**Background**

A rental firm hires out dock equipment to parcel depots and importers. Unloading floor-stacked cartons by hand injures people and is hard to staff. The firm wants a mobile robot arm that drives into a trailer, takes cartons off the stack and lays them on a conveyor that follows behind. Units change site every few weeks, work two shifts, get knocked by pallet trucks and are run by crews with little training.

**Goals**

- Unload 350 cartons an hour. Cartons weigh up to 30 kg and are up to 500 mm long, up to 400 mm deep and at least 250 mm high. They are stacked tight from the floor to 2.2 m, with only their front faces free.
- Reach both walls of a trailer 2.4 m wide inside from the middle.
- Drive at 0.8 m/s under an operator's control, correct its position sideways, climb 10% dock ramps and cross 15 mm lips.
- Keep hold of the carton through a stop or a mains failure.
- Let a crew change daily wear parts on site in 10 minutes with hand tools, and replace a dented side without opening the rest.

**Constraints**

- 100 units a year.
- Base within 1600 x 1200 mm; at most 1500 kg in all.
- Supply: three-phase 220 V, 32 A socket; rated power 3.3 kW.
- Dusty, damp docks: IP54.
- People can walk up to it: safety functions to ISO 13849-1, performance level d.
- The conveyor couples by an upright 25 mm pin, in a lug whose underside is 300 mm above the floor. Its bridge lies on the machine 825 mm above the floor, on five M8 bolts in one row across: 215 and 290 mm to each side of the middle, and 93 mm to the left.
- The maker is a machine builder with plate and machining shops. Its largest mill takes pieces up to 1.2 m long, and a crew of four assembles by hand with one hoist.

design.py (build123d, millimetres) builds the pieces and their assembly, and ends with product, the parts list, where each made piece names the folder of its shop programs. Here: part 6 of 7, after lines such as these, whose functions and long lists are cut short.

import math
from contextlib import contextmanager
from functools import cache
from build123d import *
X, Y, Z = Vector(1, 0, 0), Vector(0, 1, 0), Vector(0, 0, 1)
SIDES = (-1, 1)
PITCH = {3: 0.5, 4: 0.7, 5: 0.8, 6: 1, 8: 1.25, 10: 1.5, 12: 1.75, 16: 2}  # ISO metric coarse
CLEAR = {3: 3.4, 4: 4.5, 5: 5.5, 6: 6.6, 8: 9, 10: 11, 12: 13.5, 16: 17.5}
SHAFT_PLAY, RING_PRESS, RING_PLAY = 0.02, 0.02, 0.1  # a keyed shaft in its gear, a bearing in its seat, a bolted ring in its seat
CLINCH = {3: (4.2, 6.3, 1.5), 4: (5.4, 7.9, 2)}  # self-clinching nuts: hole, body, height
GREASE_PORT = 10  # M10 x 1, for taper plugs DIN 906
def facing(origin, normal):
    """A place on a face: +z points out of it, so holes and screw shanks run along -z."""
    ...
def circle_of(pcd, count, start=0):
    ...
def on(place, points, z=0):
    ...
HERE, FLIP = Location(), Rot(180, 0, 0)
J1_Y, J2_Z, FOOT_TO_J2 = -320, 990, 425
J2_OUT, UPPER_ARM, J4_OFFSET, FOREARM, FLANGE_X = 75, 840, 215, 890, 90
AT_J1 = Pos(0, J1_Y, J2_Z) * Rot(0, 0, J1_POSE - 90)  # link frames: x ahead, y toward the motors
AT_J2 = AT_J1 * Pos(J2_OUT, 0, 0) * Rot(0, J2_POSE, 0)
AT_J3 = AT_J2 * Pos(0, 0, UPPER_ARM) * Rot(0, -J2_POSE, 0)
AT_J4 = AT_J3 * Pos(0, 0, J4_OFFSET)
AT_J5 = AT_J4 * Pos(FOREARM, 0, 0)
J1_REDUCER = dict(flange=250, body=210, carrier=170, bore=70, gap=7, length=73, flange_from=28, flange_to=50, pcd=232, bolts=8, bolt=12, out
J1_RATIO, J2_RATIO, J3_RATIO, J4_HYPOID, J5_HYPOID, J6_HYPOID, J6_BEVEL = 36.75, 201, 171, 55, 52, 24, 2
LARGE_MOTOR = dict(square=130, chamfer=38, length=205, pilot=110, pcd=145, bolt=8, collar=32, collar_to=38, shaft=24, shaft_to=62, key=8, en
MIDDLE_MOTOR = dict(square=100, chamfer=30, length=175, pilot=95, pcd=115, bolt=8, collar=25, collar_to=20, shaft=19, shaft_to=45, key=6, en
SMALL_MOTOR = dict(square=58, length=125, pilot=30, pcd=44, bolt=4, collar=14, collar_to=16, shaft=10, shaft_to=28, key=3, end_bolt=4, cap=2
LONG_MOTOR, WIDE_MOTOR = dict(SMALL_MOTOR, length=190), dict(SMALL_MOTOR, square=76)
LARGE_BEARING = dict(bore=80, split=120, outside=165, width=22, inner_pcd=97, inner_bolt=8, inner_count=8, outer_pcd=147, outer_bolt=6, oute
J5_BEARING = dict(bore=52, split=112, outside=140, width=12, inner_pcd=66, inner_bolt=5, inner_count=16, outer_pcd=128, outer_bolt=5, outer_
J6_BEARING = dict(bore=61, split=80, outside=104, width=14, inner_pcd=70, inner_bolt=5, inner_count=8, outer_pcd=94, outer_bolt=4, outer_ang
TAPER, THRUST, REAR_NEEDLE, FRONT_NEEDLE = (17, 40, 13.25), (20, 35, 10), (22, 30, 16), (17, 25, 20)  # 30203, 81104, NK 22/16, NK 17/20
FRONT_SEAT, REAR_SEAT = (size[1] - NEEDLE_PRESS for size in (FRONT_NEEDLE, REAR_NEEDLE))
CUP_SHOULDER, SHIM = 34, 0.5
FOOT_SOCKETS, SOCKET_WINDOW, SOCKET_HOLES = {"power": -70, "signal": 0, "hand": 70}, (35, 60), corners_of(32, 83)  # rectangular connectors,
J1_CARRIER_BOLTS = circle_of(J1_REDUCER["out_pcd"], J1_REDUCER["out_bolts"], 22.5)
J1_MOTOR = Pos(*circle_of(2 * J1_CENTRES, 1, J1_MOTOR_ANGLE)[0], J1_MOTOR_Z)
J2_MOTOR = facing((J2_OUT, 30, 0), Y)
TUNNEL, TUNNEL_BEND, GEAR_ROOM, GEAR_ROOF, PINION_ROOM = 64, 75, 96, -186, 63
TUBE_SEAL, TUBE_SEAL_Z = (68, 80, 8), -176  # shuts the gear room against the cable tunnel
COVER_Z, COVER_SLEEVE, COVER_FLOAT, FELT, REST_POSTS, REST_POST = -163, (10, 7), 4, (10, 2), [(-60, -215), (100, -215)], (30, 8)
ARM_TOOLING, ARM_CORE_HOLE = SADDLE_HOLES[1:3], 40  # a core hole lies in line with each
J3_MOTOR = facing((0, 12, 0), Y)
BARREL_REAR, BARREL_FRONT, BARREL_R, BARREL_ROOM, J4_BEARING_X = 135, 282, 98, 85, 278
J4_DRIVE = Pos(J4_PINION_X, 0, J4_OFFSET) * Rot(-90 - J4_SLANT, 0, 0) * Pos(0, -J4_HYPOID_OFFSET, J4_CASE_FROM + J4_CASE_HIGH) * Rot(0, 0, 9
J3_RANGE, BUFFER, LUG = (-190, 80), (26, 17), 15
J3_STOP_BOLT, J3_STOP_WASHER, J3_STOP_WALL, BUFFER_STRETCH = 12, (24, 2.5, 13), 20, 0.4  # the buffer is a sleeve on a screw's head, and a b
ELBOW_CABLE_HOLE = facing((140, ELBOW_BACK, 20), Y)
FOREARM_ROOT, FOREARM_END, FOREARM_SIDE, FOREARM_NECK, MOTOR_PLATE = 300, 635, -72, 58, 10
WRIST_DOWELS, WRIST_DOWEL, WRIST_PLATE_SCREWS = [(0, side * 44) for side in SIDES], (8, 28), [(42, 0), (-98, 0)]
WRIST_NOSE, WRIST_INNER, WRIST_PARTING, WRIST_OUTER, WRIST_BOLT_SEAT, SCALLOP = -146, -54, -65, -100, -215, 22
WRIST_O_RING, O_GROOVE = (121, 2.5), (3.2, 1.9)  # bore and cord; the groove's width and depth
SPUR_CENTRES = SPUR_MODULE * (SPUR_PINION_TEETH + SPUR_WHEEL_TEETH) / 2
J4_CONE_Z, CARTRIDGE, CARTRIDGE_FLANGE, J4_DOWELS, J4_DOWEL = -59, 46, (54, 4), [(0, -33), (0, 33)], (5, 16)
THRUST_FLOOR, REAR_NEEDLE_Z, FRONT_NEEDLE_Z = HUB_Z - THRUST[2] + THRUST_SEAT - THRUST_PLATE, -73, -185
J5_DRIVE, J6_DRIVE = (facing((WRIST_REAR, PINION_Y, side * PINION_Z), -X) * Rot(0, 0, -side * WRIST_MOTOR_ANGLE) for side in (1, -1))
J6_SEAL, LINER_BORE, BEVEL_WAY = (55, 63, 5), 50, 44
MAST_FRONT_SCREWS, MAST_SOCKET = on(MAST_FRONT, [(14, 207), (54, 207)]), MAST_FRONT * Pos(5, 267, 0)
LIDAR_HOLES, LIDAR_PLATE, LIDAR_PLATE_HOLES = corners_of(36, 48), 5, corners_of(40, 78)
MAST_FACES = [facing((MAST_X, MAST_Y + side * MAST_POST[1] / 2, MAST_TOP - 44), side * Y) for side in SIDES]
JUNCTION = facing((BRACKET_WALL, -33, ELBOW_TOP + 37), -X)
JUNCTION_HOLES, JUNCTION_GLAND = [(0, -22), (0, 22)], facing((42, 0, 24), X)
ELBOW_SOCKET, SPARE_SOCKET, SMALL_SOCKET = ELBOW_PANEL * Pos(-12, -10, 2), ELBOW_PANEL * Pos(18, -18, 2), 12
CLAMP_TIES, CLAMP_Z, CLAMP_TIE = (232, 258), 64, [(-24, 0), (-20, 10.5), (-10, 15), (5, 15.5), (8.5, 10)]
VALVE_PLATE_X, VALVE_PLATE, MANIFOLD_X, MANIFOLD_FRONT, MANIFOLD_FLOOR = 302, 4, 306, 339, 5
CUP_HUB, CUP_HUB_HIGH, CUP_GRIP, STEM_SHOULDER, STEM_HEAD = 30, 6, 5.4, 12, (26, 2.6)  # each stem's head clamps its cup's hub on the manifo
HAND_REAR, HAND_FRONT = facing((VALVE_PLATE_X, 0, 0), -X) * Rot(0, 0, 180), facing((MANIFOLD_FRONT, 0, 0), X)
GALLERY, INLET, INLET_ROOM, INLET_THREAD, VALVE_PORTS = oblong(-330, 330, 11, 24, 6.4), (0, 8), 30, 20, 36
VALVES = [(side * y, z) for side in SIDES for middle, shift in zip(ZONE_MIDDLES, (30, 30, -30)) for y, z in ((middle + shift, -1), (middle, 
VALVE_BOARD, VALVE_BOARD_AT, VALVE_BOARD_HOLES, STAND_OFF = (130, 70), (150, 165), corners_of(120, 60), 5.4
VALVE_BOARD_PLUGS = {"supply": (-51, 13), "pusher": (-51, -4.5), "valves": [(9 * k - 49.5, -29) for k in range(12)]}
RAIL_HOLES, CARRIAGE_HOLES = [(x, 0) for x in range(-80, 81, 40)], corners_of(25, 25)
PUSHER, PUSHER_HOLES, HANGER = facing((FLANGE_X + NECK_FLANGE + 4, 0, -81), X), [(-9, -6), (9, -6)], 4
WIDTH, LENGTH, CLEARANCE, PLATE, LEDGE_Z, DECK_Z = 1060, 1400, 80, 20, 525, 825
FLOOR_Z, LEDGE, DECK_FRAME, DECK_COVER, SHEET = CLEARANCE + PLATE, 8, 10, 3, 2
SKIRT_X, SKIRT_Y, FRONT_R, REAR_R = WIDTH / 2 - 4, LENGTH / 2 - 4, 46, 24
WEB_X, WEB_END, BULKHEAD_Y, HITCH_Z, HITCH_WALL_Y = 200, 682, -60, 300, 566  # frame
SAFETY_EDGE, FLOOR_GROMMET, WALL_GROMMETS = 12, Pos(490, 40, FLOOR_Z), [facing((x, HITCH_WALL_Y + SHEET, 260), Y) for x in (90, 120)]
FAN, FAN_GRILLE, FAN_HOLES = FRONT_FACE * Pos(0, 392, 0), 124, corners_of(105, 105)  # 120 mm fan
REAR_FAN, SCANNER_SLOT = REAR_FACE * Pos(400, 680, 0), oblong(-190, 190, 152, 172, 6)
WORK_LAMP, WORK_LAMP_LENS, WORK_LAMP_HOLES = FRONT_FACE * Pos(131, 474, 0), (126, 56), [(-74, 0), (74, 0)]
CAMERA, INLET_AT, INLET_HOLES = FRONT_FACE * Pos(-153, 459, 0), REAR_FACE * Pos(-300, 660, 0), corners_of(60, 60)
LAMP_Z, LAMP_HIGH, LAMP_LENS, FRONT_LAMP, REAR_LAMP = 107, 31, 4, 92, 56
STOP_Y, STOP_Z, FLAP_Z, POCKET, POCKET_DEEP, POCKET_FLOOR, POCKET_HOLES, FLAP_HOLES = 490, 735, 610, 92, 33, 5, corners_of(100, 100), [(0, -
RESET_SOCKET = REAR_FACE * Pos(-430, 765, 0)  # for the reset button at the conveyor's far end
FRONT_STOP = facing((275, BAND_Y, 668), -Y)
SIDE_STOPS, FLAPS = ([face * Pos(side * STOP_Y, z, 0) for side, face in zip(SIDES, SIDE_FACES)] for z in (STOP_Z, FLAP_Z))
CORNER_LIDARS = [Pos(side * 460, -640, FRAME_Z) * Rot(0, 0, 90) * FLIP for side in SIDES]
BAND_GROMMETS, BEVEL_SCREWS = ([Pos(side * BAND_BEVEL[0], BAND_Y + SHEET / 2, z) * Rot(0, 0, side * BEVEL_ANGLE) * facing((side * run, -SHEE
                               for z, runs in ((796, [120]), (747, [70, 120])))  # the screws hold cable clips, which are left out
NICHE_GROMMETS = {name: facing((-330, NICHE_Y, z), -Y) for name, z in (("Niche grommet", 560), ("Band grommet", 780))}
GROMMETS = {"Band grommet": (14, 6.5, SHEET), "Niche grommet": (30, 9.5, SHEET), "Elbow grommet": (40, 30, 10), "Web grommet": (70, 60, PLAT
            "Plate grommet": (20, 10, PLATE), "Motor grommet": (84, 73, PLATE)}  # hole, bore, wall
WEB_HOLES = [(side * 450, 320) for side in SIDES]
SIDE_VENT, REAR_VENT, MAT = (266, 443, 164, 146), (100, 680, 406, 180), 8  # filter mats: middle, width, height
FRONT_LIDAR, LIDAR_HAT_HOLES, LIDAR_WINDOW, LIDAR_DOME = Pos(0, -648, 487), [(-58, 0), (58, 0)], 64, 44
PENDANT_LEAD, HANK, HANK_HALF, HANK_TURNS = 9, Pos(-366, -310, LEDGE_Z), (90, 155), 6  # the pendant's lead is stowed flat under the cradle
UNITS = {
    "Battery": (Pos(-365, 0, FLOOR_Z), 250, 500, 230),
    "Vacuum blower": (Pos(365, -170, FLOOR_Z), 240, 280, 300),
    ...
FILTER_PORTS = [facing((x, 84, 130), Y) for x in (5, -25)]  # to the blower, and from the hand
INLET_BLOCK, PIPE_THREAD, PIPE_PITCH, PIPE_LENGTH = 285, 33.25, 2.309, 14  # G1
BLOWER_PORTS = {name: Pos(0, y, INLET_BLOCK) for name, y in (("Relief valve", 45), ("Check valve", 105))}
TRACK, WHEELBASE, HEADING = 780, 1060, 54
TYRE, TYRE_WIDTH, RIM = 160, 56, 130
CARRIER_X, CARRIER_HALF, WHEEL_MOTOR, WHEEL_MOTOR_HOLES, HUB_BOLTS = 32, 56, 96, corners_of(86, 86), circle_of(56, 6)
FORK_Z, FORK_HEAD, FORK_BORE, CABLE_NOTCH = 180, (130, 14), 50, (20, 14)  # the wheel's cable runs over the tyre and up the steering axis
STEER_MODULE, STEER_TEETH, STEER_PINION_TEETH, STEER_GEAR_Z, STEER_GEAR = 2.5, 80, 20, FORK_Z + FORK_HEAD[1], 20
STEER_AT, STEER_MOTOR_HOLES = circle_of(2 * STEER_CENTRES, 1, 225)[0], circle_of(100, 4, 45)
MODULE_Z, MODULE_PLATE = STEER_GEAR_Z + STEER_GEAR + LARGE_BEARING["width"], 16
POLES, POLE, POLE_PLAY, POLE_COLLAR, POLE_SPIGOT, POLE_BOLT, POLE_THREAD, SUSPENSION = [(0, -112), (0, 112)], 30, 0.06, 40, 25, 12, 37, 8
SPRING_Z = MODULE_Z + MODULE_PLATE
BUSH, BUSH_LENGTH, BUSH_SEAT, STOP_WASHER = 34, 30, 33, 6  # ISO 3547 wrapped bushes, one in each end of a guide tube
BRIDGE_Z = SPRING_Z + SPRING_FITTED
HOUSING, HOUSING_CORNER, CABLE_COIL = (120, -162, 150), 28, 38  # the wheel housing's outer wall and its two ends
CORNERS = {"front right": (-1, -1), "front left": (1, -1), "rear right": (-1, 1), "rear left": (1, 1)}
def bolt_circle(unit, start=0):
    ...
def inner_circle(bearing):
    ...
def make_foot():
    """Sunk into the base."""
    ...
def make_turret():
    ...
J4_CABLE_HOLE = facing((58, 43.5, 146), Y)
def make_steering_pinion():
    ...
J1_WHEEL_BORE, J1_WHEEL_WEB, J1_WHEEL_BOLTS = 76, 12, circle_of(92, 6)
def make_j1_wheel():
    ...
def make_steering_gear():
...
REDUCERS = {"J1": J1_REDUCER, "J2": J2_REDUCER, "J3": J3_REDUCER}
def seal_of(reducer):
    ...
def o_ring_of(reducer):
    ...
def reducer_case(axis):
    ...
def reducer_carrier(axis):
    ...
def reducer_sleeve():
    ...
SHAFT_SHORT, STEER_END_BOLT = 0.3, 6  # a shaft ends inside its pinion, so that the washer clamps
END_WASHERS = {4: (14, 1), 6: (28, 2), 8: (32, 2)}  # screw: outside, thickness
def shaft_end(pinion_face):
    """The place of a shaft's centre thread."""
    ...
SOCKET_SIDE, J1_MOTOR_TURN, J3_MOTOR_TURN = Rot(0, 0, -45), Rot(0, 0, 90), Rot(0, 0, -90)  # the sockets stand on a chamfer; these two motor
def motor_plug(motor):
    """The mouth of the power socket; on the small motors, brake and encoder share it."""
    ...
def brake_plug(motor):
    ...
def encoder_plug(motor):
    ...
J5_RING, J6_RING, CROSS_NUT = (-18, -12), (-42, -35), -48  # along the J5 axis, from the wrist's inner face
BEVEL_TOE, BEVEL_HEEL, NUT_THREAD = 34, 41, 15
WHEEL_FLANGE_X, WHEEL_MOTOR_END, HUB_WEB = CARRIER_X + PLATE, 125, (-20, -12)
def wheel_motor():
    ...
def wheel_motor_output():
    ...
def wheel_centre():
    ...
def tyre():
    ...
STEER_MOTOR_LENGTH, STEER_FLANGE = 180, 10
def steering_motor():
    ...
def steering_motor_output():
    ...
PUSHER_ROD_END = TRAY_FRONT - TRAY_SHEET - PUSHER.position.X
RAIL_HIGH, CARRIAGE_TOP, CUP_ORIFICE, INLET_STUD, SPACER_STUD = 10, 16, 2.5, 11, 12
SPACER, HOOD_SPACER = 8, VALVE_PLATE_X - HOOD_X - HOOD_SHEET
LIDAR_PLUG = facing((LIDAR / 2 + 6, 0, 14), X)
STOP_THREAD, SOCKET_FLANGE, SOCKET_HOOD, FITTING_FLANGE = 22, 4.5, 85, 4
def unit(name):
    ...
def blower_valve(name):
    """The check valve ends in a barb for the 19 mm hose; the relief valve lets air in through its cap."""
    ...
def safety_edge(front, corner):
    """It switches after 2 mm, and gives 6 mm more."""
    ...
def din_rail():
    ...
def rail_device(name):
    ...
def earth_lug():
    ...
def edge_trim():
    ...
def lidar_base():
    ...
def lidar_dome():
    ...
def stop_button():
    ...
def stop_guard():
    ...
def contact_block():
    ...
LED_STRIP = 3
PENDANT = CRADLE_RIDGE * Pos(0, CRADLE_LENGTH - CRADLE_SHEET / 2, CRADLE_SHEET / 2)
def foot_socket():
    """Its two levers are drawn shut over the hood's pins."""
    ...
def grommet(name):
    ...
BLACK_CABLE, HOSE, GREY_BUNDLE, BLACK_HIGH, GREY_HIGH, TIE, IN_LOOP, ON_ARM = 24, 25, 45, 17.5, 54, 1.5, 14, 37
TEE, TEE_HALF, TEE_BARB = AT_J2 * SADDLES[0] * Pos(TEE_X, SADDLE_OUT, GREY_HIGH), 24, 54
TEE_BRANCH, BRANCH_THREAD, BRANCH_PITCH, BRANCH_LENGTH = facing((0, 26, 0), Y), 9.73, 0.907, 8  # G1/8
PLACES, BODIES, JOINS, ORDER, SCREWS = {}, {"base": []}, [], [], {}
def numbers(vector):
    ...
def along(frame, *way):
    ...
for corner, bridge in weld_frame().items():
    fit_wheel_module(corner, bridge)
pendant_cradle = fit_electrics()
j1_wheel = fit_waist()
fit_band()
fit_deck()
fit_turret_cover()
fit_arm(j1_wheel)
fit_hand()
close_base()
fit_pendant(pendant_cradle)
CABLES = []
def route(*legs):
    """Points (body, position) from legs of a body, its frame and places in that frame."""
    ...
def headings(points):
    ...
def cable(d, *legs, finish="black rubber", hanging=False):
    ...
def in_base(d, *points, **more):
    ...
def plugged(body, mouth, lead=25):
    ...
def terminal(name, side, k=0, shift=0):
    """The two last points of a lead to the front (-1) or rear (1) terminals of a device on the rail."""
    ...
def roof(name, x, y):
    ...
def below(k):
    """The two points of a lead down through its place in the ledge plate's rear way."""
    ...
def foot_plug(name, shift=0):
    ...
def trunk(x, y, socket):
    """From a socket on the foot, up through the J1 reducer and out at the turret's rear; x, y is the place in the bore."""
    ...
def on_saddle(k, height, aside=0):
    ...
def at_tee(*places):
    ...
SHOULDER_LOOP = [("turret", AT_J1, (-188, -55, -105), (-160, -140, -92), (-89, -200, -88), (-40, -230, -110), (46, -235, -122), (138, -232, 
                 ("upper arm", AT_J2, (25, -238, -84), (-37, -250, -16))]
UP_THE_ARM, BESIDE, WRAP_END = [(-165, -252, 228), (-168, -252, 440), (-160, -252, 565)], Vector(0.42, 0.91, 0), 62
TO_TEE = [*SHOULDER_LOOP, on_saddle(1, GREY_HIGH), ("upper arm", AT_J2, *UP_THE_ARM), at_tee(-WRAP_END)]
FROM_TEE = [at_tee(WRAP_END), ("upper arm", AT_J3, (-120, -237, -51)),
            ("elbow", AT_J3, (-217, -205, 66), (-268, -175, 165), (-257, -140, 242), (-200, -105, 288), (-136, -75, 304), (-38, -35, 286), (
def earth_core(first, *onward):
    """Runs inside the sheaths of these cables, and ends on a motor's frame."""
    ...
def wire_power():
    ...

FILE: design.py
def wire_wheels():
    """Each wheel's cable takes up the steering in one loose turn under the bridge plate."""
    for corner, (a, b) in CORNERS.items():
        centre, amplifier = Pos(a * TRACK / 2, b * WHEELBASE / 2, 0), "Rear amplifier" if b > 0 else "Front amplifier"
        steered, x, y, z = centre * Rot(0, 0, b * a * HEADING + 90 + 90 * a), a * (WEB_X + PLATE / 2), b * WEB_HOLES[1][0], FLOOR_Z + WEB_HOLES[1][1]
        tail, over = WHEEL_MOTOR_END - 10, FORK_Z - CABLE_NOTCH[1] / 2
        coil = [(a * u, b * v, BRIDGE_Z - 30 - 4 * k) for k, (u, v) in enumerate(circle_of(2 * CABLE_COIL, 8, -45)[:7])]
        cable(9, ("base", HERE, *roof(amplifier, a * 95, b * 30)[::-1], (x - a * 70, y + b * 18, z - 50), (x - a * 25, y + b * 18, z - 8), (x + a * 25, y + b * 24, z - 8), (x + a * 90, y + b * 55, z)),
              ("base", centre, *((0, -b * CABLE_COIL, BRIDGE_Z + up) for up in (PLATE + 30, PLATE, 0, -8))), (f"{corner} module", centre, *coil),
              (f"{corner} steering", steered, (0, 0, MODULE_Z + 4), (0, 0, over + 32), (9, 0, over + 9), (CARRIER_X, 0, over), (tail - 30, 0, over), (tail, 0, over - 30), (tail, 0, TYRE / 2 + 40)), hanging=True)
        cable(9, ("base", HERE, *roof(amplifier, a * 95, -b * 30)[::-1], (x - a * 70, y - b * 10, z - 10), (x + a * 20, y - b * 10, z + 12), (x + a * 50, y - b * 10, z + 60)),
              plugged(f"{corner} module", centre * Pos(a * STEER_AT[0], b * STEER_AT[1], SPRING_Z + STEER_MOTOR_LENGTH), 45))


def wire_pendant():
    """Its lead is long enough for the operator to walk beside the base."""
    pitch, low, (x, y, z) = PENDANT_LEAD + 1, PENDANT_LEAD / 2, NICHE_GROMMETS["Niche grommet"].position
    corners = [(1, -1), (-1, -1), (-1, 1), (1, 1)] * HANK_TURNS
    turns = [(a * (HANK_HALF[0] - k * pitch / 4), b * (HANK_HALF[1] - k * pitch / 4), low) for k, (a, b) in enumerate(corners[:-2])]
    inner, rear = turns[-1][0], HANK_HALF[1] - pitch
    cable(PENDANT_LEAD, ("base", HERE, (x, 55, 570), (x, -50, z), (x, y - 30, z)), ("base", HANK, (HANK_HALF[0], 60, low + pitch + 2), *turns, (inner, 0, low), (inner, rear, low + 3 * pitch)),
          ("base", PENDANT, (35, 85, 50), (35, 0, 36)))


def wire_controls():
    fused = lambda k: terminal("Circuit protector", 1 if k < 3 else -1, 0, (-12, 0, 12, -5, 2, 9, 16)[k])[::-1]
    safe = lambda k, side=-1: terminal("Safety controller", side, 0, 8 * k - 36)
    bus = lambda k: terminal("Network switch", -1, 0, 12 * k - 12)[::-1]
    to_hand = lambda k: ("base", HERE, (30 + 10 * k, 400, 690), (30 + 10 * k, 60, 650))
    to_scanner = lambda k: (("base", HERE, *below(15 + k), (90 + 30 * k, 510, 270)), ("base", WALL_GROMMETS[k], (0, 0, -35), (0, 0, 35)), ("base", HERE, (60 + 10 * k, 600 + 4 * k, 220), (30 + 8 * k, 600 + 2 * k, 190), (30 + 8 * k, 600 + 2 * k, FLOOR_Z + 48)))
    in_base(6, *fused(0), *terminal("Network switch", 1))
    in_base(8, *fused(1), (-150, 560, 700), (-160, 440, 700), (-160, 385, 680))  # the arm controller's logic stays on through every stop
    in_base(6, *fused(2), *safe(0, 1))
    cable(5, ("base", HERE, *safe(1, 1)[::-1], (-40, 560, 795), (380, 560, 790)), plugged("base", RESET_SOCKET * Pos(0, 0, -10) * FLIP, 40))
    in_base(6, *fused(3), (-60, 440, 700), (120, 300, 700), *roof("Vision computer", -90, 70))
    cable(7, ("base", HERE, *fused(4), (-80, 460, 700)), to_hand(0), foot_plug("hand", -12))
    cable(6, ("base", HERE, *safe(0)[::-1], (-40, 460, 700)), to_hand(1), foot_plug("hand"))
    cable(9, ("base", HERE, *roof("Vision computer", -110, -40)[::-1], (70, 40, 670)), foot_plug("hand", 14))
    cable(6, ("base", HERE, *fused(6), (0, 490, 720)), *to_scanner(0))
    cable(6, ("base", HERE, *safe(9)[::-1], (40, 495, 710)), *to_scanner(1))
    for k, start in enumerate((fused(5), safe(8)[::-1], bus(2))):  # the amplifiers' logic supply, safe torque off and bus
        in_base(6, *start, (0, 470 + 6 * k, 730), *below(12 + k), *roof("Rear amplifier", 15 * k - 10, 50))
        in_base(6, *roof("Rear amplifier", 15 * k - 10, -50)[::-1], (12 * k - 50, 330, 320), (12 * k - 50, -70, 320), (12 * k - 10, -360, 290), *roof("Front amplifier", 15 * k, 40))
    for k, (name, which) in enumerate((name, which) for name in ("DC contactor", "Contactor") for which in (1, 0)):  # coils and mirror contacts
        in_base(5, *safe(9 - k, 1)[::-1], (-10, 612 + 6 * k, 700), *terminal(name, 1, which, -16))
    in_base(6, *bus(1), (-200, 450, 730), (0, 415, 780), (60, 400, 740), (170, 250, 690), *roof("Vision computer", -50, 70))
    in_base(6, *bus(0), (-300, 440, 650), (-300, 385, 640))
    in_base(8, *safe(1)[::-1], (-90, 440, 680), (-90, 385, 670))
    in_base(6, *safe(7)[::-1], (40, 440, 740), (200, 280, 700), *roof("Vision computer", -10, 70))
    in_base(5, *roof("Vision computer", 110, -30)[::-1], (395, 40, 650), (395, -25, 600), (395, -25, 430), (395, 10, 310), (395, -30, 310))
    for k, (flap, way) in enumerate(zip(FLAPS, ([(-400, 470, 700), (-130, 470, 745)], [(400, 480, 690), (120, 490, 750)]))):
        cable(6, ("base", flap, (0, 0, -24), (0, 0, -60)), ("base", HERE, *way, *safe(2 + 4 * k)))
    contacts = [stop * Pos(0, 0, -POCKET_DEEP - POCKET_FLOOR - 42) * FLIP for stop in (*SIDE_STOPS, FRONT_STOP)]
    for k, (contact, way) in enumerate(zip(contacts, ([(-130, 490, 760)], [(100, 500, 770)], [(100, 440, 760), (435, 280, 780), (440, -400, 780), (300, -500, 668)]))):
        cable(6, ("base", HERE, *safe(3 + k)[::-1], *way), plugged("base", contact))
    under_floor = ("base", FLOOR_GROMMET, (0, 0, -PLATE - 12))
    cable(9, ("base", HERE, *safe(3, 1)[::-1], (0, 540, 790), (420, 420, 770), (420, 60, 700), (415, -35, 600), (415, -35, 470), (490, 40, 380)), ("base", FLOOR_GROMMET, (0, 0, 50)), under_floor)
    for end in SIDES:  # that lead forks to the two safety edges
        cable(4, under_floor, ("base", HERE, (SKIRT_X + SAFETY_EDGE / 2, 30 * end, CLEARANCE - 14), (SKIRT_X + SAFETY_EDGE / 2, 30 * end, CLEARANCE)))
    for side, lidar, grommet, way in zip(SIDES, CORNER_LIDARS, BAND_GROMMETS, ([(-330, -20, 780), (-330, -200, 780)], [(420, -40, 780)])):
        cable(6, ("base", HERE, *roof("Vision computer", 30 + 20 * side, -70)[::-1], *way), ("base", grommet, (0, 0, -25), (0, 0, 14)), plugged("base", lidar * LIDAR_PLUG, 20))
    front = [(303, 0, 640), (303, -50, 600), (303, -50, 490), (270, -300, 490), (250, -400, 480), (245, -450, 440), (190, -450, 435), (120, -520, 440)]
    for k, place in enumerate((FRONT_LIDAR * Rot(0, 0, 90) * LIDAR_PLUG, WORK_LAMP * Pos(0, 0, -SHEET - 28) * FLIP, CAMERA * Pos(0, 0, -32) * FLIP, FAN * Pos(0, 0, -SHEET - 36) * FLIP)):
        cable(5, ("base", Pos(0, 6 * k - 9, 0), *roof("Vision computer", 90, -70)[::-1], *front), plugged("base", place))
    cable(5, ("base", HERE, *roof("Vision computer", 30, 70)[::-1], (200, 400, 790), (-330, 600, 790), (-400, 620, 740)), plugged("base", REAR_FAN * Pos(0, 0, -SHEET - 36) * FLIP, 22))
    for a, b in CORNERS.values():
        y, inside = b * (LENGTH / 2 - (FRONT_LAMP if b < 0 else REAR_LAMP) + 12), SKIRT_X - SHEET - LED_STRIP
        over = [] if a > 0 else [(80, 10, 720), (-380, 10, 700)]
        in_base(4, *roof("Vision computer", 110 * a, -85)[::-1], *over, (a * 410, -30, 640), (a * 410, -50, 490), (a * 495, -50, 450), (a * 495, y - b * 25, 440), (a * 517, y - b * 25, 400), (a * 517, y - b * 25, 150), (a * inside, y, LAMP_Z + 15))
    for d, name in ((22, "power"), (16, "signal")):
        cable(d, ("base", HERE, (FOOT_SOCKETS[name] - 20, 55, 640), (FOOT_SOCKETS[name] - 20, 25, 640)), foot_plug(name))

def wire_arm():
    waist = (J1_MOTOR * J1_MOTOR_TURN, (-8, 21), (-11, 7), (-5, 2)), [(-185, 55, -105)], [(-146, 177, -100)], [(-141, 127, -85)], [(-175, 205, -100), (-172, 203, 74)]
    shoulder = (J2_MOTOR, (8, 21), (-2, 9), (5, 8)), [(-195, 70, -115), (-150, 225, -120), (20, 250, -125)], [(20, 85, -118), (156, 85, -90)], [(30, 120, -105), (107, 120, -82)], [(105, 256, -122)]
    for (place, power, encoder, brake), way, to_power, to_brake, to_encoder in (waist, shoulder):
        motor, beside = AT_J1 * place, lambda z: ("turret", AT_J1 * Pos(0, 0, z), *way)
        earth_core(cable(12, *trunk(*power, "power"), beside(0), ("turret", AT_J1, *to_power), plugged("turret", motor * motor_plug(LARGE_MOTOR))))
        cable(5, *trunk(*brake, "signal"), beside(9), ("turret", AT_J1, *to_brake), plugged("turret", motor * brake_plug(LARGE_MOTOR)))
        cable(6, *trunk(*encoder, "signal"), beside(-9), ("turret", AT_J1, *to_encoder), plugged("turret", motor * encoder_plug(LARGE_MOTOR), 32))
    cable(14, *trunk(-12, -13, "signal")[:2])  # joins the black cable's sheath under the reducer
    plugs = [face * Pos(0, 0, LIDAR_PLATE) * LIDAR_PLUG for face in MAST_FACES] + [MAST_SOCKET * Pos(0, 0, 32)]
    ways = ([(40, -30, 245), (50, 50, 222), (36, 125, 195)], [(36, 150, 225)], [(55, 40, 262), (50, 120, 215)])
    for plug, way, spot, colour in zip(plugs, ways, ((21, 12), (20, 19), (14, 13)), ("black rubber", "black rubber", "#1f6f5c rubber")):
        cable(7, *trunk(*spot, "hand"), ("turret", AT_J1, (-200, 50, -70), (-165, 150, 60), (-60, 170, 118), (10, 160, 130), *way[::-1]), plugged("turret", AT_J1 * plug), finish=colour)
    black_loop = [(body, frame * Pos(0, IN_LOOP, 0), *points) for body, frame, *points in SHOULDER_LOOP]
    black = cable(BLACK_CABLE, *trunk(-12, -13, "power"), *black_loop, on_saddle(1, BLACK_HIGH), ("upper arm", AT_J2 * Pos(BESIDE * ON_ARM), *UP_THE_ARM), on_saddle(0, BLACK_HIGH),
                  ("upper arm", AT_J3, (-38, -228, -73), (-5, -230, 3)), ("elbow", AT_J3, (68, -225, 41), (176, -185, 55), (262, -112, 66), (292, -54, 68), (266, -14, 64), (232, -9, 66), (200, -9, 72), (150, 10, 40), (140, 40, 20)), hanging=True)
    spots = [(0, 0), *circle_of(21, 6)]  # seven leads lie side by side in the elbow's grommet
    hole = lambda k: ("elbow", AT_J3 * ELBOW_CABLE_HOLE, (*spots[k], -14), (*spots[k], 24))
    j3 = AT_J3 * J3_MOTOR * J3_MOTOR_TURN
    earth_core(black, cable(11, hole(0), ("elbow", AT_J3, (105, 80, 48), (74, 84, 62)), plugged("elbow", j3 * motor_plug(MIDDLE_MOTOR))))
    cable(5, hole(3), ("elbow", AT_J3, (105, 85, 20), (72, 85, 20)), plugged("elbow", j3 * brake_plug(MIDDLE_MOTOR)))
    cable(6, hole(2), ("elbow", AT_J3, (112, 86, 30), (88, 90, 36), (86, 203, 38)), plugged("elbow", j3 * encoder_plug(MIDDLE_MOTOR), 30))
    earth_core(cable(7, hole(1), ("elbow", AT_J3 * J4_DRIVE, (105, 72, 55), (62, 76, 130), (58, 60, J4_CABLE_HOLE.position.Z), (58, 36, J4_CABLE_HOLE.position.Z)), plugged("elbow", AT_J3 * J4_DRIVE * Pos(SPUR_CENTRES, 0, MOTOR_PLATE) * Rot(0, 0, 180) * motor_plug(WIDE_MOTOR), 16)))
    for side, k, seat, motor in zip((1, -1), (5, 6), WRIST_MOTOR_SEATS, (LONG_MOTOR, SMALL_MOTOR)):
        earth_core(cable(7, hole(k), ("elbow", AT_J3, (128, 90, 85), (72, 72 + 4 * side, 165), (85, 30, J4_OFFSET + 10 * side)), ("elbow", AT_J4, (BARREL_REAR - 5, 20, 10 * side)),
                         ("forearm", AT_J4, (345, 19, 10 * side), (380, -20, 32 * side)), plugged("forearm", AT_J5 * seat * Pos(0, 0, MOTOR_PLATE) * motor_plug(motor), 40)))
    cable(5, ("elbow", AT_J3 * ELBOW_CABLE_HOLE, (0, 0, -10)), ("elbow", AT_J3, (145, 0, 10), (165, -12, -10)), ("elbow", AT_J3 * ELBOW_SOCKET, (0, 0, -14)))
    cable(5, ("elbow", AT_J3 * ELBOW_CABLE_HOLE, (0, 0, -10)), ("elbow", AT_J3, (145, 22, 0), (165, 18, -18)), ("elbow", AT_J3 * SPARE_SOCKET, (0, 0, -10)))
    cable(6, hole(4), ("elbow", AT_J3, (105, 68, 50), (55, 56, 62), (-112, 56, 62), (-136, 60, 95), (-136, 56, 135)), plugged("elbow", AT_J3 * JUNCTION * JUNCTION_GLAND, 20))
    cable(4, *trunk(-19, 14, "hand"), *TO_TEE[:-1], ("upper arm", TEE, (-WRAP_END - 8, 16, 0), (-48, 28, 0), (-36, 52, 0), (-16, 60, 0)), hanging=True)
    for way in ([("turret", AT_J1, (-135, 0, GEAR_ROOF + TUNNEL_BEND)), *TO_TEE], FROM_TEE):
        cable(GREY_BUNDLE, *way, finish="#b4b6ba fabric", hanging=True)


def tie_bundle():
    """Ties round the grey bundle, and round the black cable where that lies beside it; clips on the barbs of the tee."""
    points = route(*TO_TEE, *FROM_TEE)
    for x in CLAMP_TIES:
        cable(2 * TIE, ("elbow", AT_J3 * Pos(x, 0, CLAMP_Z), *((0, y, side * z) for side in SIDES for y, z in CLAMP_TIE[::-side])), finish="black plastic", hanging=True)
    for side in SIDES:
        clip = circle_of(HOSE + 1, 8)
        cable(4, ("upper arm", TEE * facing((side * (TEE_HALF + TEE_BARB) / 2, 0, 0), X), *clip, clip[0]), finish="zinc steel", hanging=True)
    for spots, beside, apart in (((3, 4, 6, 7, 8), Y, IN_LOOP), ((11, 12, 13), BESIDE, ON_ARM), ((16, 17, 19, 21, 23), Y, 0)):
        for k in spots:
            (body, at), way, side = points[k], headings(points)[k], along(AT_J2, *beside)
            side = (side - way * side.dot(way)).normalized()
            spokes = [side * x + way.cross(side) * y for x, y in circle_of(2, 6)]
            far = lambda spoke: spoke * (BLACK_CABLE / 2 + 0.5) + side * apart if apart and spoke.dot(side) > 0 else spoke * (GREY_BUNDLE / 2 + 0.5)
            CABLES.append({"d": 2 * TIE, "finish": "black plastic", "through": [[body, numbers(at + far(spoke)), numbers(way.cross(spoke))] for spoke in spokes + spokes[:1]]})


def wire_hand():
    rear = AT_J5 * HAND_REAR
    through_wrist = lambda y, z: [("forearm", AT_J4, (330, y, z), (FOREARM_END, y + 4, z)), ("forearm", AT_J5, (WRIST_NOSE, y + 4, z)), ("hand", AT_J5, (FLANGE_X, y + 4, z))]
    barb = (UNITS["Vacuum blower"][0] * BLOWER_PORTS["Check valve"] * Pos(0, 0, 60)).position
    outlet, inlet = (UNITS["Vacuum filter"][0] * port * Pos(0, 0, -6) for port in FILTER_PORTS)
    in_base(HOSE, tuple(barb), (barb.X, barb.Y, outlet.position.Z), tuple(outlet.position))
    cable(HOSE, ("base", inlet, (0, 0, 0), (0, 0, 45)), ("base", HERE, (335, -58, 585), (333, -55, 510), (312, -100, 425), (270, -180, 400), (200, -240, 395), (80, -295, 425), (10, J1_Y, 505), (0, J1_Y, 580)), *trunk(12, -9, "hand")[1:],
          *TO_TEE, at_tee(-TEE_HALF - 2), hanging=True)
    cable(HOSE, at_tee(TEE_HALF + 2), *FROM_TEE, *through_wrist(-4, 0), plugged("hand", rear * Pos(*INLET, 30), 60), hanging=True)
    board = rear * Pos(*VALVE_BOARD_AT)
    under_rim = lambda name, k=0: ("hand", board * lead_ways(name)[k], (0, 0, 8), (0, 0, -10))
    to_plug = lambda name: ("hand", board * Pos(*VALVE_BOARD_PLUGS[name], SPACER + 1.6), (-16, 0, 5), (0, 0, 4))
    cable(7, *trunk(-22, 6, "hand"), *TO_TEE[:-1], ("upper arm", TEE, (-WRAP_END - 8, -8, -14)), on_saddle(0, 29, -14.5), ("upper arm", TEE, (WRAP_END + 8, -8, -14)), *FROM_TEE[1:], *through_wrist(10, -14),
          ("hand", rear, (-12, -13, 75), (-7, -8, 42), (-10, -10, 27), (-16, -16, 24), (-24, -24, 24), (-34, -24, 23), (-39, -6, 23), (-38, 25, 22), (-36, 62, 17), (-22, 125, 14), (0, 164, 9), (26, 177, 6)), under_rim("supply"), to_plug("supply"), hanging=True)
    for k, (y, z) in enumerate(sorted(VALVES)):
        plug, row = VALVE_BOARD_PLUGS["valves"][k], 72 + 1.3 * k
        cable(3, ("hand", board * Pos(*plug, SPACER + 1.6), (0, 0, 0), (0, 0, 8), (0, -10, 8)), ("hand", board * lead_ways("valves")[k], (0, 0, -10), (0, 0, 6)), ("hand", rear, (VALVE_BOARD_AT[0] + plug[0], row, 16), (y, row, 16), (y, z + 28, 16)))
    cable(5, ("hand", AT_J5, (122, -8, -68), (125, -12, -60), (150, -30, -52)), ("hand", rear, (42, -30, 45), (42, 10, 22), (42, 45, 20), (34, 105, 16), (28, 155, 6)), under_rim("pusher"), to_plug("pusher"))


wire_power()
wire_wheels()
wire_controls()
wire_pendant()
wire_arm()
tie_bundle()
wire_hand()

# ================================================================ pieces
YELLOW, BLACK, ANODISED, STEEL, RAW = "#f7d117 paint", "#141416 paint", "#17181a anodised", "blackened steel", "steel"
S235, S355, DC01, GEAR_STEEL, A356, A6061, A5052 = "mild steel S235", "structural steel S355", "steel DC01", "case-hardening steel 16MnCr5", "aluminium A356", "aluminium 6061-T6", "aluminium 5052-H32"
MADE = {name: (material, finish) for material, finish, names in (
    (S355, BLACK, "Floor plate, Web, Bulkhead, Hitch plate, Bridge plate, Arm seat, Module plate, Wheel carrier, Fork head"),
    (S235, BLACK, "Skirt post, Panel cleat, Ledge plate, Deck post, Deck frame, Deck rim, Side rim, Front deck cover, Rear deck cover, Deck plate, Mast beam, Mast plate, Mast post, Saddle, Connector plate, Cradle, Turret cover, Cover cleat, Cable rest"),
    (DC01, BLACK, "Front skirt, Rear skirt, Side panel, Front band, Left band, Right band, Niche, Lidar hat, Elbow panel, Wheel housing, Hitch wall"),
    (DC01, YELLOW, "Elbow bracket"), (DC01, "#55585d paint", "Filter hatch"), (DC01, "zinc steel", "Cable clamp"), ("stainless steel 304", RAW, "Rail shim"),
    ("cast iron", YELLOW, "Turret, Upper arm"), ("cast iron", BLACK, "Foot"),
    (A356, YELLOW, "Elbow, Forearm"), (A356, "#1d1e21 paint", "Wrist, Head, Wrist cover"),
    ("PA12", YELLOW, "Forearm cover"), ("ABS", "#f7d117 plastic", "J3 motor cover"), ("PA12", "#26272b paint", "J4 motor cover, Stop pocket"), ("PA12", "black plastic", "Wear pad, Lidar cowl, Board cover"),
    (GEAR_STEEL, RAW, "J1 pinion, J1 wheel, Spur pinion, Spur wheel, Steering pinion, Steering gear"),
    ("steel C45", STEEL, "J4 cartridge, Thrust plate, J5 hub, Tool flange, Guide tube, Stop washer, J1 dog, Stop sleeve"),
    ("alloy steel 42CrMo4", STEEL, "Guide pole"), ("spring steel", STEEL, "Spring"),
    (A6061, YELLOW, "J4 cover, J4 gear case, J4 motor plate, Wrist motor plate"), (A6061, ANODISED, "J4 spindle, Wrist liner, Neck tube, Manifold, Lidar plate"),
    (A5052, ANODISED, "Valve plate, Hood, Cheek, Cheek cover, Tray, Pan, Hanger"),
    ("silicone", "#f3f1ef rubber", "Cup"), ("foam", "black rubber", "Gasket, Lidar gasket, Board gasket"), ("acrylic", "#b4f0a0 plastic", "Front lens, Rear lens"), ("FR4", "green", "Valve board"),
) for name in names.split(", ")}


def folder(name):
    return name.lower().replace(" ", "_")


def threads(places, m, depth, male=False, pitch=None):
    return [{"male": male, "d": m, "pitch": pitch or PITCH[m], "from": numbers(p.position), "to": numbers((p * Pos(0, 0, -depth)).position)} for p in places]


def from_below(points):
    return [p * FLIP for p in on(HERE, points)]


def bought(text, finish="black plastic", grams=None, tapped=None, material="steel"):
    return {"bought": text, "finish": finish, "material": material, **({"grams": grams} if grams else {}), **({"threads": tapped} if tapped else {})}


def servo_pieces(size, motor, text, grams):
    face = [] if "chamfer" in motor else threads(from_below(bolt_circle(motor)), motor["bolt"], 9)
    shares = (("stator", "#2b2c30 paint", 0.58, face), ("rotor", RAW, 0.26, threads(shaft_end(-motor["shaft_to"]), motor["end_bolt"], 2.5 * motor["end_bolt"])), ("brake", "#2b2c30 paint", 0.14, []), ("encoder", "#c8102e plastic", 0.02, []))
    return {f"{size} motor {part}": bought(text, finish, round(grams * share), holes) for part, finish, share, holes in shares}


def reducer_pieces(axis, text, grams):
    r, hollow = REDUCERS[axis], axis == "J1"
    return {f"{axis} reducer case": bought(text, STEEL, round(0.42 * grams)),
            f"{axis} reducer carrier": bought(text, STEEL, round((0.52 if hollow else 0.55) * grams), hollow and threads(from_below(J1_CARRIER_BOLTS), r["out_bolt"], 20)),
            f"{axis} reducer input": bought(text, RAW, round((0.06 if hollow else 0.03) * grams), hollow and threads(on(Pos(0, 0, SLEEVE_TOP), J1_WHEEL_BOLTS), 6, 16)),
            f"{axis} lip seal": bought("lip seal {} x {} x {}".format(*seal_of(r)), "black rubber", material="rubber NBR"),
            f"{axis} O-ring": {"bought": "ORING {}x{}".format(*o_ring_of(r))}}


def pair(names, text, grams, finishes=(STEEL, STEEL), tapped=(None, None)):
    return {name: bought(text, finish, share, holes) for name, share, finish, holes in zip(names, grams, finishes, tapped)}


def roller_pieces(name, bearing, grams):
    return pair((f"{name} bearing outer ring", f"{name} bearing inner ring"), "crossed roller bearing {bore} x {outside} x {width}, sealed".format(**bearing), grams)


def hypoid_pieces(axis, ratio, grams):
    return pair((f"{axis} hypoid pinion", f"{axis} ring gear"), f"high-ratio hypoid reducer set {ratio}:1, hardened and lapped", grams, (RAW, RAW), (threads([Pos(0, 0, -1)], NUT_THREAD, 6.5, True, 1), None))


FINE = dict(pitch=1.5)
PIECES = {
    **{name: {"folder": folder(name), "material": material, "finish": finish} for name, (material, finish) in MADE.items()},
    **{name: {"bought": "{} M{}x{}".format(*size), "finish": STEEL} for name, size in SCREWS.items()},
    **pair(("Taper bearing cup", "Taper bearing cone"), "tapered roller bearing 30203, {} x {} x {}".format(*TAPER), (28, 51), (RAW, RAW)),
    **pair(("Thrust bearing housing washer", "Thrust bearing shaft washer"), "cylindrical roller thrust bearing 81104, {} x {} x {}".format(*THRUST), (24, 13), (RAW, RAW)),
    **{f"{name} needle bearing": bought("needle roller bearing NK {} x {} x {}".format(*size), RAW) for name, size in (("Front", FRONT_NEEDLE), ("Rear", REAR_NEEDLE))},
    **{name: bought(f"shim ring DIN 988 {bore} x {outside} x {SHIM}", RAW) for name, (bore, outside) in SHIMS.items()},
    "Shaft nut": bought("shaft nut KM 2, M15 x 1", STEEL, tapped=threads([Pos(0, 0, 5)], NUT_THREAD, 5, pitch=1)),
    **{name: {"bought": "ISO2338 {}x{}".format(*size)} for name, size in (("J4 dowel", J4_DOWEL), ("Wrist dowel", WRIST_DOWEL))},
    "Wrist O-ring": {"bought": "ORING {}x{}".format(*WRIST_O_RING)},
    **{name: {"bought": size} for name, size in {"Lock nut M4": "ISO10511 M4", "Nut M6": "ISO4032 M6", "Nut M12": "ISO4035 M12", "Washer M12": "ISO7089 M12", "Foot pin": "ISO2338 12x40", "Tool pin": "ISO2338 5x16"}.items()},
    **{f"Clinch nut M{m}": {"bought": f"CLINCH M{m}"} for m in CLINCH},
    "Stud": {"bought": "STUD M4x12", "finish": STEEL},
    "Earth stud": {"bought": "STUD M6x10", "finish": STEEL},
    "Earth lug": bought("crimp ring terminal M6", "zinc steel", material="copper"),
    "Grease plug": bought("taper screw DIN 906 M10 x 1", STEEL, tapped=threads([HERE], GREASE_PORT, 8, True, 1)),
    **servo_pieces("Large", LARGE_MOTOR, "AC servo motor 200 V 3 kW 12 N m, up to 6100 rpm, with 24 V brake and absolute encoder", 12000),
    **servo_pieces("Middle", MIDDLE_MOTOR, "AC servo motor 200 V 2 kW 6.4 N m, up to 5700 rpm, with 24 V brake and absolute encoder", 7000),
    **servo_pieces("Small", SMALL_MOTOR, "AC servo motor 200 V 600 W 1.9 N m, up to 6000 rpm, with 24 V brake and absolute encoder", 1600),
    **servo_pieces("Long", LONG_MOTOR, "AC servo motor 200 V 1 kW 3.2 N m, up to 6000 rpm, with 24 V brake and absolute encoder", 2600),
    **servo_pieces("Wide", WIDE_MOTOR, "AC servo motor 200 V 1 kW 3.2 N m, short frame, up to 6000 rpm, with 24 V brake and absolute encoder", 2800),
    **reducer_pieces("J1", f"hollow cycloidal reducer {J1_RATIO}:1, 980 N m, with main bearings and centre tube", 19500),
    **reducer_pieces("J2", f"cycloidal reducer {J2_RATIO}:1, 1950 N m at 5 rpm, 1400 N m at 15 rpm, with main bearings", 17500),
    **reducer_pieces("J3", f"cycloidal reducer {J3_RATIO}:1, 860 N m at 5 rpm, 620 N m at 15 rpm, with main bearings", 8000),
    **roller_pieces("Large", LARGE_BEARING, (1600, 1000)), **roller_pieces("J5", J5_BEARING, (470, 680)), **roller_pieces("J6", J6_BEARING, (330, 240)),
    **hypoid_pieces("J4", J4_HYPOID, (160, 1450)), **hypoid_pieces("J5", J5_HYPOID, (520, 370)), **hypoid_pieces("J6", J6_HYPOID, (550, 290)),
    **pair(("Bevel pinion", "Bevel wheel"), f"spiral bevel reducer set {J6_BEVEL}:1, hardened and lapped", (170, 820), (RAW, RAW), (threads([Pos(0, 0, J6_RING[0] + 0.5)], 12, 7.5, True), threads(on(HERE, inner_circle(J6_BEARING)), 5, 12))),
    **pair(("Wheel motor", "Wheel motor output"), "geared hub motor 48 V 750 W, planetary 30:1, with brake and safety encoder", (5200, 800), tapped=(None, threads(on(Pos(0, 0, -3.5), HUB_BOLTS), 8, 8.5))),
    **pair(("Steering motor", "Steering motor output"), "geared servo motor 48 V 250 W, planetary 36:1, with brake and absolute encoder", (3600, 400), tapped=(None, threads(shaft_end(STEER_GEAR_Z - SPRING_Z), STEER_END_BOLT, 2.5 * STEER_END_BOLT))),
    **{f"End washer M{m}": bought(f"shaft end washer {d} x {t} for M{m}", STEEL) for m, (d, t) in END_WASHERS.items()},
    **pair(("Pusher", "Pusher rod"), "electric cylinder 24 V 40 W, stroke 120, 150 N, with brake", (380, 120), (ANODISED, RAW), (threads(from_below(PUSHER_HOLES), 4, 8), threads([Pos(0, 0, PUSHER_ROD_END)], 6, 12))),
    **pair(("Rail", "Carriage"), "miniature profile rail guide, size 15, tapped rail, long carriage", (190, 90), tapped=(threads(from_below(RAIL_HOLES), 4, RAIL_HIGH), threads(on(Pos(0, 0, CARRIAGE_TOP), CARRIAGE_HOLES), 3, 4))),
    **pair(("Lidar", "Lidar dome"), "360 degree lidar 24 V 7 W", (230, 35), ("aluminium", "#10202c plastic"), (threads(from_below(LIDAR_HOLES), 3, 6), None)),
    **{f"{name} lip seal": bought("lip seal {} x {} x {}".format(*size), "black rubber", material="rubber NBR") for name, size in (("Tube", TUBE_SEAL), ("J4", J4_SEAL), ("J6", J6_SEAL))},
    **{name: bought(f"drive wheel {TYRE} x {TYRE_WIDTH}, 600 kg, polyurethane cast on a steel centre", finish, grams, material=material) for name, finish, grams, material in (("Wheel centre", STEEL, 1600, "steel"), ("Tyre", "#202022 rubber", 460, "TPU"))},
    **{name: bought(f"cable grommet {d} x {bore}", "black rubber", material="rubber EPDM") for name, (d, bore, _) in GROMMETS.items()},
    "Edge trim": bought(f"rubber edge trim for {LEDGE} mm plate", "black rubber", material="rubber EPDM"),
    **{f"{name} filter mat": bought(f"filter mat G3, {MAT} mm", "black fabric", material="felt") for name in ("Side", "Rear")},
    "Guide bush": bought(f"PTFE-lined wrapped plain bearing bush ISO 3547, {POLE} x {BUSH} x {BUSH_LENGTH}", "zinc steel"),
    "Pinion key": bought("parallel key DIN 6885 {0} x {0} x {1}".format(*PINION_KEY), RAW),
    "Core hole bung": bought(f"ribbed rubber bung for a {ARM_CORE_HOLE} mm hole", "black rubber", material="rubber EPDM"),
    "Buffer": bought(f"rubber sleeve {BUFFER[0]} x {CAP_HEAD[J3_STOP_BOLT]} x {BUFFER[1] - J3_STOP_WASHER[1]}", "black rubber", material="rubber NBR"),
    "Battery": bought("lithium iron phosphate battery 48 V 80 Ah, 160 A and 300 A for 10 s, with protection, thermistor, fuse and main switch", "#2a2d33 paint", 42000),
    "Vacuum blower": bought("brushless side-channel vacuum blower 48 V 1500 W with driver, silencer and thermal cut-out", "aluminium", 18000, threads(BLOWER_PORTS.values(), PIPE_THREAD, PIPE_LENGTH + 4, pitch=PIPE_PITCH)),
    **{name: bought(text, "brass", 320, threads([HERE], PIPE_THREAD, PIPE_LENGTH, True, PIPE_PITCH), "brass C360")
       for name, text in (("Relief valve", "vacuum relief valve G1 with filter cap, set to 0.3 bar"), ("Check valve", "vacuum check valve G1 with barb for 19 mm hose"))},
    "Safety scanner": bought("safety laser scanner 24 V 5 W, PL d, 5 m protective field, with reference contour", "yellow plastic", 700, material="PC"),
    **{f"{name} safety edge": bought(f"self-adhesive pressure-sensitive safety edge {PLATE} x {SAFETY_EDGE}, 24 V", "black rubber", material="rubber EPDM") for name in ("Front", "Rear")},
    "Vacuum filter": bought("vacuum filter with clip-on lid and barbs for 19 mm hose", grams=2500),
    "Transformer": bought("three-phase autotransformer 220 V to 200 V 12 kVA, enclosed, with thermal cut-out", "grey paint", 48000),
    "Charger": bought("battery charger 220 V to 48 V 3000 W", "aluminium", 7000),
    "Front amplifier": bought("four-axis servo amplifier 48 V 60 A, 120 A peak, with bus, safe stop, safely limited speed and brake outputs", "aluminium", 2200),
    "Rear amplifier": bought("four-axis servo amplifier 48 V 60 A, 120 A peak, with bus, safe stop, safely limited speed and brake outputs", "aluminium", 2200),
    "Arm controller": bought("six-axis robot controller 200 V 6 kVA with servo amplifiers, safe zones, brake outputs and a separate 24 V input for logic, pendant and brakes", "#d8d6cf paint", 36000),
    "Vision computer": bought("fanless vision computer 24 V 120 W with fused lamp, fan and sensor ports", ANODISED, 4500),
    "Breaker": bought("three-pole circuit breaker 400 V 32 A with 30 mA residual current trip, type B", "light grey plastic", 520, material="PA6"),
    "Contactor": bought("three-pole safety contactor 400 V 40 A with mirror contact, coil 24 V 4 W", "dark grey plastic", 600, material="PA6"),
    "DC contactor": bought("DC contactor 48 V 250 A with mirror contact and rail foot, coil 24 V 4 W", "dark grey plastic", 650, material="PA6"),
    "Blower breaker": bought("two-pole DC circuit breaker 48 V 40 A", "light grey plastic", 240, material="PA6"),
    "Circuit protector": bought("electronic circuit protector 24 V, eight channels of 1 to 10 A", "light grey plastic", 200, material="PA6"),
    "Fuse holder": bought("two-pole fuse holder with 20 A fuses", "light grey plastic", 90, material="PA6"),
    "Safety controller": bought("safety controller 24 V 8 W, PL e, 32 inputs, 10 outputs of 2 A and a relay output of 6 A, with time delays", "yellow plastic", 600, material="PC"),
    "Converter": bought("DC converter 48 V to 24 V 720 W", "aluminium", 1700),
    "Network switch": bought("eight-port network switch with radio 24 V 8 W", "dark grey paint", 500),
    "DIN rail": bought("mounting rail EN 60715 35 x 7.5", "zinc steel"),
    **{name: bought("teach pendant 24 V 10 W with stop button and enabling switch", finish, grams, material="ABS") for name, finish, grams in (("Teach pendant", "#45484d plastic", 980), ("Pendant stop", "#d0161e plastic", 20))},
    "Stop button": bought("emergency stop operator 22 mm, twist release", "#d0161e plastic", 35, threads([HERE], STOP_THREAD, 16, True, **FINE), "PA6"),
    "Stop guard": bought("guard for a 22 mm stop operator", "#e8c400 plastic", 20, material="PA6"),
    "Contact block": bought("contact block 24 V 2 A, two normally closed", grams=40, tapped=threads([HERE], STOP_THREAD, 15, **FINE), material="PA6"),
    "Isolator handle": bought("rotary isolator handle 22 mm, padlockable in the off position, IP65", "#d0161e plastic", 60, threads([HERE], STOP_THREAD, 16, True, **FINE), "PA6"),
    **{name: bought(text, "dark grey plastic", grams, threads([HERE], STOP_THREAD, 15, **FINE), "PA6") for name, text, grams in (
        ("Mains isolator", "three-pole load-break switch 400 V 40 A, single-hole mounting", 220), ("Battery isolator", "battery master switch 48 V 250 A with M10 studs, single-hole mounting", 380))},
    "Fan": bought("fan 120 mm 24 V 8 W with filter", grams=260, material="PBT-GF30"),
    "Work lamp": bought("LED work lamp 24 V 15 W", "white plastic", 300, material="PC"),
    "Camera": bought("panel camera 24 V 3 W, M50", "#0c0c0e plastic", 120, threads([HERE], 50, 32, True, **FINE), "aluminium 6061-T6"),
    "Camera nut": bought("lock nut M50 x 1.5", tapped=threads([Pos(0, 0, 6)], 50, 6, **FINE), material="PA6"),
    "Front LED strip": bought("flexible LED module, green, 24 V 2 W", "#b4f0a0 plastic", 15, material="PC"),
    "Rear LED strip": bought("flexible LED module, green, 24 V 1 W", "#b4f0a0 plastic", 9, material="PC"),
    "Mains inlet": bought("recessed inlet IEC 60309 250 V 32 A, three poles and earth", "#1c4f9c plastic", 220, material="PA6"),
    "Service flap": bought("service interface 24 V with flap, key switch for the mode, and network port", "#1b1b1d plastic", 120, material="ABS"),
    "Power socket": bought("heavy-duty connector size 10 B, 400 V, 6 poles of 40 A and 12 of 16 A, keyed, with two levers and hood", "grey paint", 420, material="aluminium A380"),
    "Signal socket": bought("heavy-duty connector size 10 B, 250 V, 42 poles of 10 A, keyed, with two levers and hood", "grey paint", 380, material="aluminium A380"),
    "Small socket": bought("panel socket M12, 24 V 2 A, with plug", "#c9c9c6 plastic", 20, threads([HERE], SMALL_SOCKET, 10, True, 1), "PA6"),
    "Small socket nut": bought("lock nut M12 x 1", "zinc steel", tapped=threads([Pos(0, 0, 3)], SMALL_SOCKET, 3, pitch=1)),
    "Felt ring": bought("adhesive felt strip {} x {}".format(*FELT), "black fabric", material="felt"),
    "Cover sleeve": bought("spacer sleeve {} x {}".format(*COVER_SLEEVE), "zinc steel"),
    "Rest post": bought("spacer sleeve {} x {}".format(*REST_POST), material="PA6"),
    "Junction box": bought("encoder battery and junction box", "#d9d9d6 paint", 210, threads(from_below(JUNCTION_HOLES), 4, 8), "aluminium A380"),
    "Elbow socket": bought("tool socket 24 V 2 A with cap, M22", "#ecebe6 plastic", 35, threads([HERE], STOP_THREAD, 14, True, **FINE), "PA6"),
    "Socket nut": bought("lock nut M22 x 1.5", tapped=threads([Pos(0, 0, 5)], STOP_THREAD, 5, **FINE), material="PA6"),
    "Mast cap": bought("ribbed tube end cap 120 x 60", material="LDPE"),
    "Beam cap": bought("ribbed tube end cap 60 x 40", material="LDPE"),
    "Saddle tie": bought("cable tie 9 mm", material="PA6"),
    "Hose tee": bought("hose tee for 19 mm hose with union nuts and G1/8 gauge port", "black plastic", 60, threads([TEE_BRANCH], BRANCH_THREAD, BRANCH_LENGTH + 1, pitch=BRANCH_PITCH), "PA6"),
    "Vacuum switch": bought("digital vacuum switch G1/8 24 V 1 W with analogue output", "#d9d9d6 plastic", 50, threads([HERE], BRANCH_THREAD, BRANCH_LENGTH, True, BRANCH_PITCH), "PA6"),
    "Hood spacer": bought("hexagon spacer M4 x 28, male and female", "brass", 8, threads([HERE], 4, SPACER_STUD, True) + threads([Pos(0, 0, HOOD_SPACER)], 4, 9), "brass C360"),
    "Stand-off": bought(f"blind self-clinching stand-off M3 x {VALVE_PLATE + SPACER}", "zinc steel", tapped=threads([Pos(0, 0, SPACER)], 3, 6)),
    "Cup stem": bought(f"hollow suction cup screw M10 x 1 with {STEM_HEAD[0]} mm head and {CUP_ORIFICE} mm orifice", "aluminium", 6, threads([HERE], 10, MANIFOLD_FLOOR, True, 1), A6061),
    "Hose barb": bought("bulkhead hose barb M20 x 1.5 with O-ring, for 19 mm hose", "aluminium", 20, threads([HERE], INLET_THREAD, INLET_STUD, True, **FINE), A6061),
    "Barb nut": bought("lock nut M20 x 1.5", "aluminium", tapped=threads([Pos(0, 0, 6)], INLET_THREAD, 6, **FINE), material=A6061),
    "Valve": bought("latching 3/2-way vacuum solenoid valve with two coils, 24 V 2 W, 10 mm bore, with face seals; it stays as it is without power", grams=60, material="PA6"),
}
NEEDLE_SEATS = [{"at": numbers((place * Pos(0, 0, z + size[2] / 2)).position), "d": d, "size": "H6"}
                for place in (J5_DRIVE, J6_DRIVE) for size, z, d in ((FRONT_NEEDLE, FRONT_NEEDLE_Z, FRONT_SEAT), (REAR_NEEDLE, REAR_NEEDLE_Z, REAR_SEAT))]


def copies(name, piece):
    return [place * piece for place in PLACES[name]]


if __name__ == "__main__":
    assembly = Compound(children=[
        *copies("Floor plate", make_floor_plate()),  # Floor plate
        *copies("Web", make_web()),  # Web
        *copies("Bulkhead", make_bulkhead()),  # Bulkhead
        *copies("Hitch wall", make_hitch_wall()),  # Hitch wall
        *copies("Hitch plate", make_hitch_plate()),  # Hitch plate
        *copies("Wheel housing", make_wheel_housing()),  # Wheel housing
        *copies("Skirt post", make_skirt_post()),  # Skirt post
        *copies("Panel cleat", make_panel_cleat()),  # Panel cleat
        *copies("Bridge plate", make_bridge_plate()),  # Bridge plate
        *copies("Web grommet", grommet("Web grommet")),  # Web grommet
        *copies("Plate grommet", grommet("Plate grommet")),  # Plate grommet
        *copies("Band grommet", grommet("Band grommet")),  # Band grommet
        *copies("Front safety edge", safety_edge(-1, FRONT_R)),  # Front safety edge
        *copies("Rear safety edge", safety_edge(1, REAR_R)),  # Rear safety edge

        *copies("Guide tube", make_guide_tube()),  # Guide tube
        *copies("Guide bush", rod(BUSH + 2 * RING_PRESS, BUSH_LENGTH, POLE)),  # Guide bush
        *copies("Cap screw M8x25", screw(CAP, 8, 25)),  # Cap screw M8x25
        *copies("Motor grommet", grommet("Motor grommet")),  # Motor grommet
        *copies("Module plate", make_module_plate()),  # Module plate
        *copies("Large bearing outer ring", roller_outer_ring(LARGE_BEARING)),  # Large bearing outer ring
        *copies("Large bearing inner ring", roller_inner_ring(LARGE_BEARING)),  # Large bearing inner ring
        *copies("Cap screw M6x25", screw(CAP, 6, 25)),  # Cap screw M6x25
        *copies("Guide pole", make_guide_pole()),  # Guide pole
        *copies("Stop washer", make_stop_washer()),  # Stop washer
        *copies("Cap screw M12x40", screw(CAP, 12, 40)),  # Cap screw M12x40
        *copies("Fork head", make_fork_head()),  # Fork head
        *copies("Wheel carrier", make_wheel_carrier()),  # Wheel carrier
        *copies("Steering gear", make_steering_gear()),  # Steering gear
        *copies("Wheel motor", wheel_motor()),  # Wheel motor
        *copies("Wheel motor output", wheel_motor_output()),  # Wheel motor output
        *copies("Wheel centre", wheel_centre()),  # Wheel centre
        *copies("Tyre", tyre()),  # Tyre
        *copies("Cap screw M8x16", screw(CAP, 8, 16)),  # Cap screw M8x16
        *copies("Cap screw M8x55", screw(CAP, 8, 55)),  # Cap screw M8x55
        *copies("Steering motor", steering_motor()),  # Steering motor
        *copies("Steering motor output", steering_motor_output()),  # Steering motor output
        *copies("Steering pinion", make_steering_pinion()),  # Steering pinion
        *copies("End washer M6", rod(*END_WASHERS[6], CLEAR[6])),  # End washer M6
        *copies("Button screw M6x12", screw(BUTTON, 6, 12)),  # Button screw M6x12
        *copies("Cap screw M6x20", screw(CAP, 6, 20)),  # Cap screw M6x20
        *copies("Spring", make_spring()),  # Spring
        *copies("Battery", unit("Battery")),  # Battery
        *copies("Cap screw M6x16", screw(CAP, 6, 16)),  # Cap screw M6x16
        *copies("Vacuum blower", unit("Vacuum blower")),  # Vacuum blower
        *copies("Safety scanner", unit("Safety scanner")),  # Safety scanner
        *copies("Transformer", unit("Transformer")),  # Transformer
        *copies("Charger", unit("Charger")),  # Charger
        *copies("Front amplifier", unit("Front amplifier")),  # Front amplifier
        *copies("Rear amplifier", unit("Rear amplifier")),  # Rear amplifier
        *copies("Relief valve", blower_valve("Relief valve")),  # Relief valve
        *copies("Check valve", blower_valve("Check valve")),  # Check valve
        *copies("Ledge plate", make_ledge_plate()),  # Ledge plate
        *copies("Deck post", make_deck_post()),  # Deck post
        *copies("Edge trim", edge_trim()),  # Edge trim
        *copies("Earth lug", earth_lug()),  # Earth lug
        *copies("Button screw M6x8", screw(BUTTON, 6, 8)),  # Button screw M6x8
        *copies("Lidar hat", make_lidar_hat()),  # Lidar hat
        *copies("Lidar", lidar_base()),  # Lidar
        *copies("Lidar dome", lidar_dome()),  # Lidar dome
        *copies("Button screw M3x6", screw(BUTTON, 3, 6)),  # Button screw M3x6
        *copies("Button screw M4x10", screw(BUTTON, 4, 10)),  # Button screw M4x10
        *copies("Lidar gasket", make_lidar_gasket()),  # Lidar gasket
        *copies("Lidar cowl", make_lidar_cowl()),  # Lidar cowl
        *copies("Countersunk screw M6x20", screw(SUNK, 6, 20)),  # Countersunk screw M6x20
        *copies("Arm controller", unit("Arm controller")),  # Arm controller
        *copies("Cap screw M6x10", screw(CAP, 6, 10)),  # Cap screw M6x10
        *copies("Vision computer", unit("Vision computer")),  # Vision computer
        *copies("Vacuum filter", unit("Vacuum filter")),  # Vacuum filter
        *copies("DIN rail", din_rail()),  # DIN rail
        *copies("Button screw M5x8", screw(BUTTON, 5, 8)),  # Button screw M5x8
        *copies("Breaker", rail_device("Breaker")),  # Breaker
        *copies("Fuse holder", rail_device("Fuse holder")),  # Fuse holder
        *copies("Contactor", rail_device("Contactor")),  # Contactor
        *copies("DC contactor", rail_device("DC contactor")),  # DC contactor
        *copies("Safety controller", rail_device("Safety controller")),  # Safety controller
        *copies("Circuit protector", rail_device("Circuit protector")),  # Circuit protector
        *copies("Converter", rail_device("Converter")),  # Converter
        *copies("Network switch", rail_device("Network switch")),  # Network switch
        *copies("Blower breaker", rail_device("Blower breaker")),  # Blower breaker
        *copies("Cradle", make_cradle()),  # Cradle
        *copies("Button screw M5x12", screw(BUTTON, 5, 12)),  # Button screw M5x12
        *copies("Turret", make_turret()),  # Turret
        *copies("Grease plug", grease_plug()),  # Grease plug
        *copies("Tube lip seal", lip_seal(*TUBE_SEAL)),  # Tube lip seal
        *copies("Cover cleat", make_cover_cleat()),  # Cover cleat
        *copies("Cap screw M6x40", screw(CAP, 6, 40)),  # Cap screw M6x40
        *copies("J1 reducer case", reducer_case("J1")),  # J1 reducer case
        *copies("J1 reducer carrier", reducer_carrier("J1")),  # J1 reducer carrier
        *copies("J1 reducer input", reducer_sleeve()),  # J1 reducer input
        *copies("J1 lip seal", lip_seal(*seal_of(J1_REDUCER))),  # J1 lip seal
        *copies("J1 O-ring", o_ring(*o_ring_of(J1_REDUCER))),  # J1 O-ring
        *copies("J1 wheel", make_j1_wheel()),  # J1 wheel
        *copies("J1 dog", make_j1_dog()),  # J1 dog
        *copies("Cap screw M12x50", screw(CAP, 12, 50)),  # Cap screw M12x50
        *copies("Arm seat", make_arm_seat()),  # Arm seat
        *copies("Foot pin", rod(12, 40)),  # Foot pin
        *copies("Foot", make_foot()),  # Foot
        *copies("Cap screw M16x55", screw(CAP, 16, 55)),  # Cap screw M16x55
        *copies("Connector plate", make_connector_plate()),  # Connector plate
        *copies("Power socket", foot_socket()),  # Power socket
        *copies("Button screw M4x8", screw(BUTTON, 4, 8)),  # Button screw M4x8
        *copies("Signal socket", foot_socket()),  # Signal socket
        *copies("Stop sleeve", make_stop_sleeve()),  # Stop sleeve
        *copies("Cap screw M10x70", screw(CAP, 10, 70)),  # Cap screw M10x70
        *copies("Front band", make_front_band()),  # Front band
        *copies("Clinch nut M4", clinch_nut(4)),  # Clinch nut M4
        *copies("Lock nut M4", lock_nut()),  # Lock nut M4
        *copies("Clinch nut M3", clinch_nut(3)),  # Clinch nut M3
        *copies("Stop pocket", make_stop_pocket()),  # Stop pocket
        *copies("Stop guard", stop_guard()),  # Stop guard
        *copies("Stop button", stop_button()),  # Stop button
        *copies("Contact block", contact_block()),  # Contact block
        *copies("Right band", make_right_band()),  # Right band
        *copies("Left band", make_left_band()),  # Left band
        *copies("Filter hatch", make_filter_hatch()),  # Filter hatch
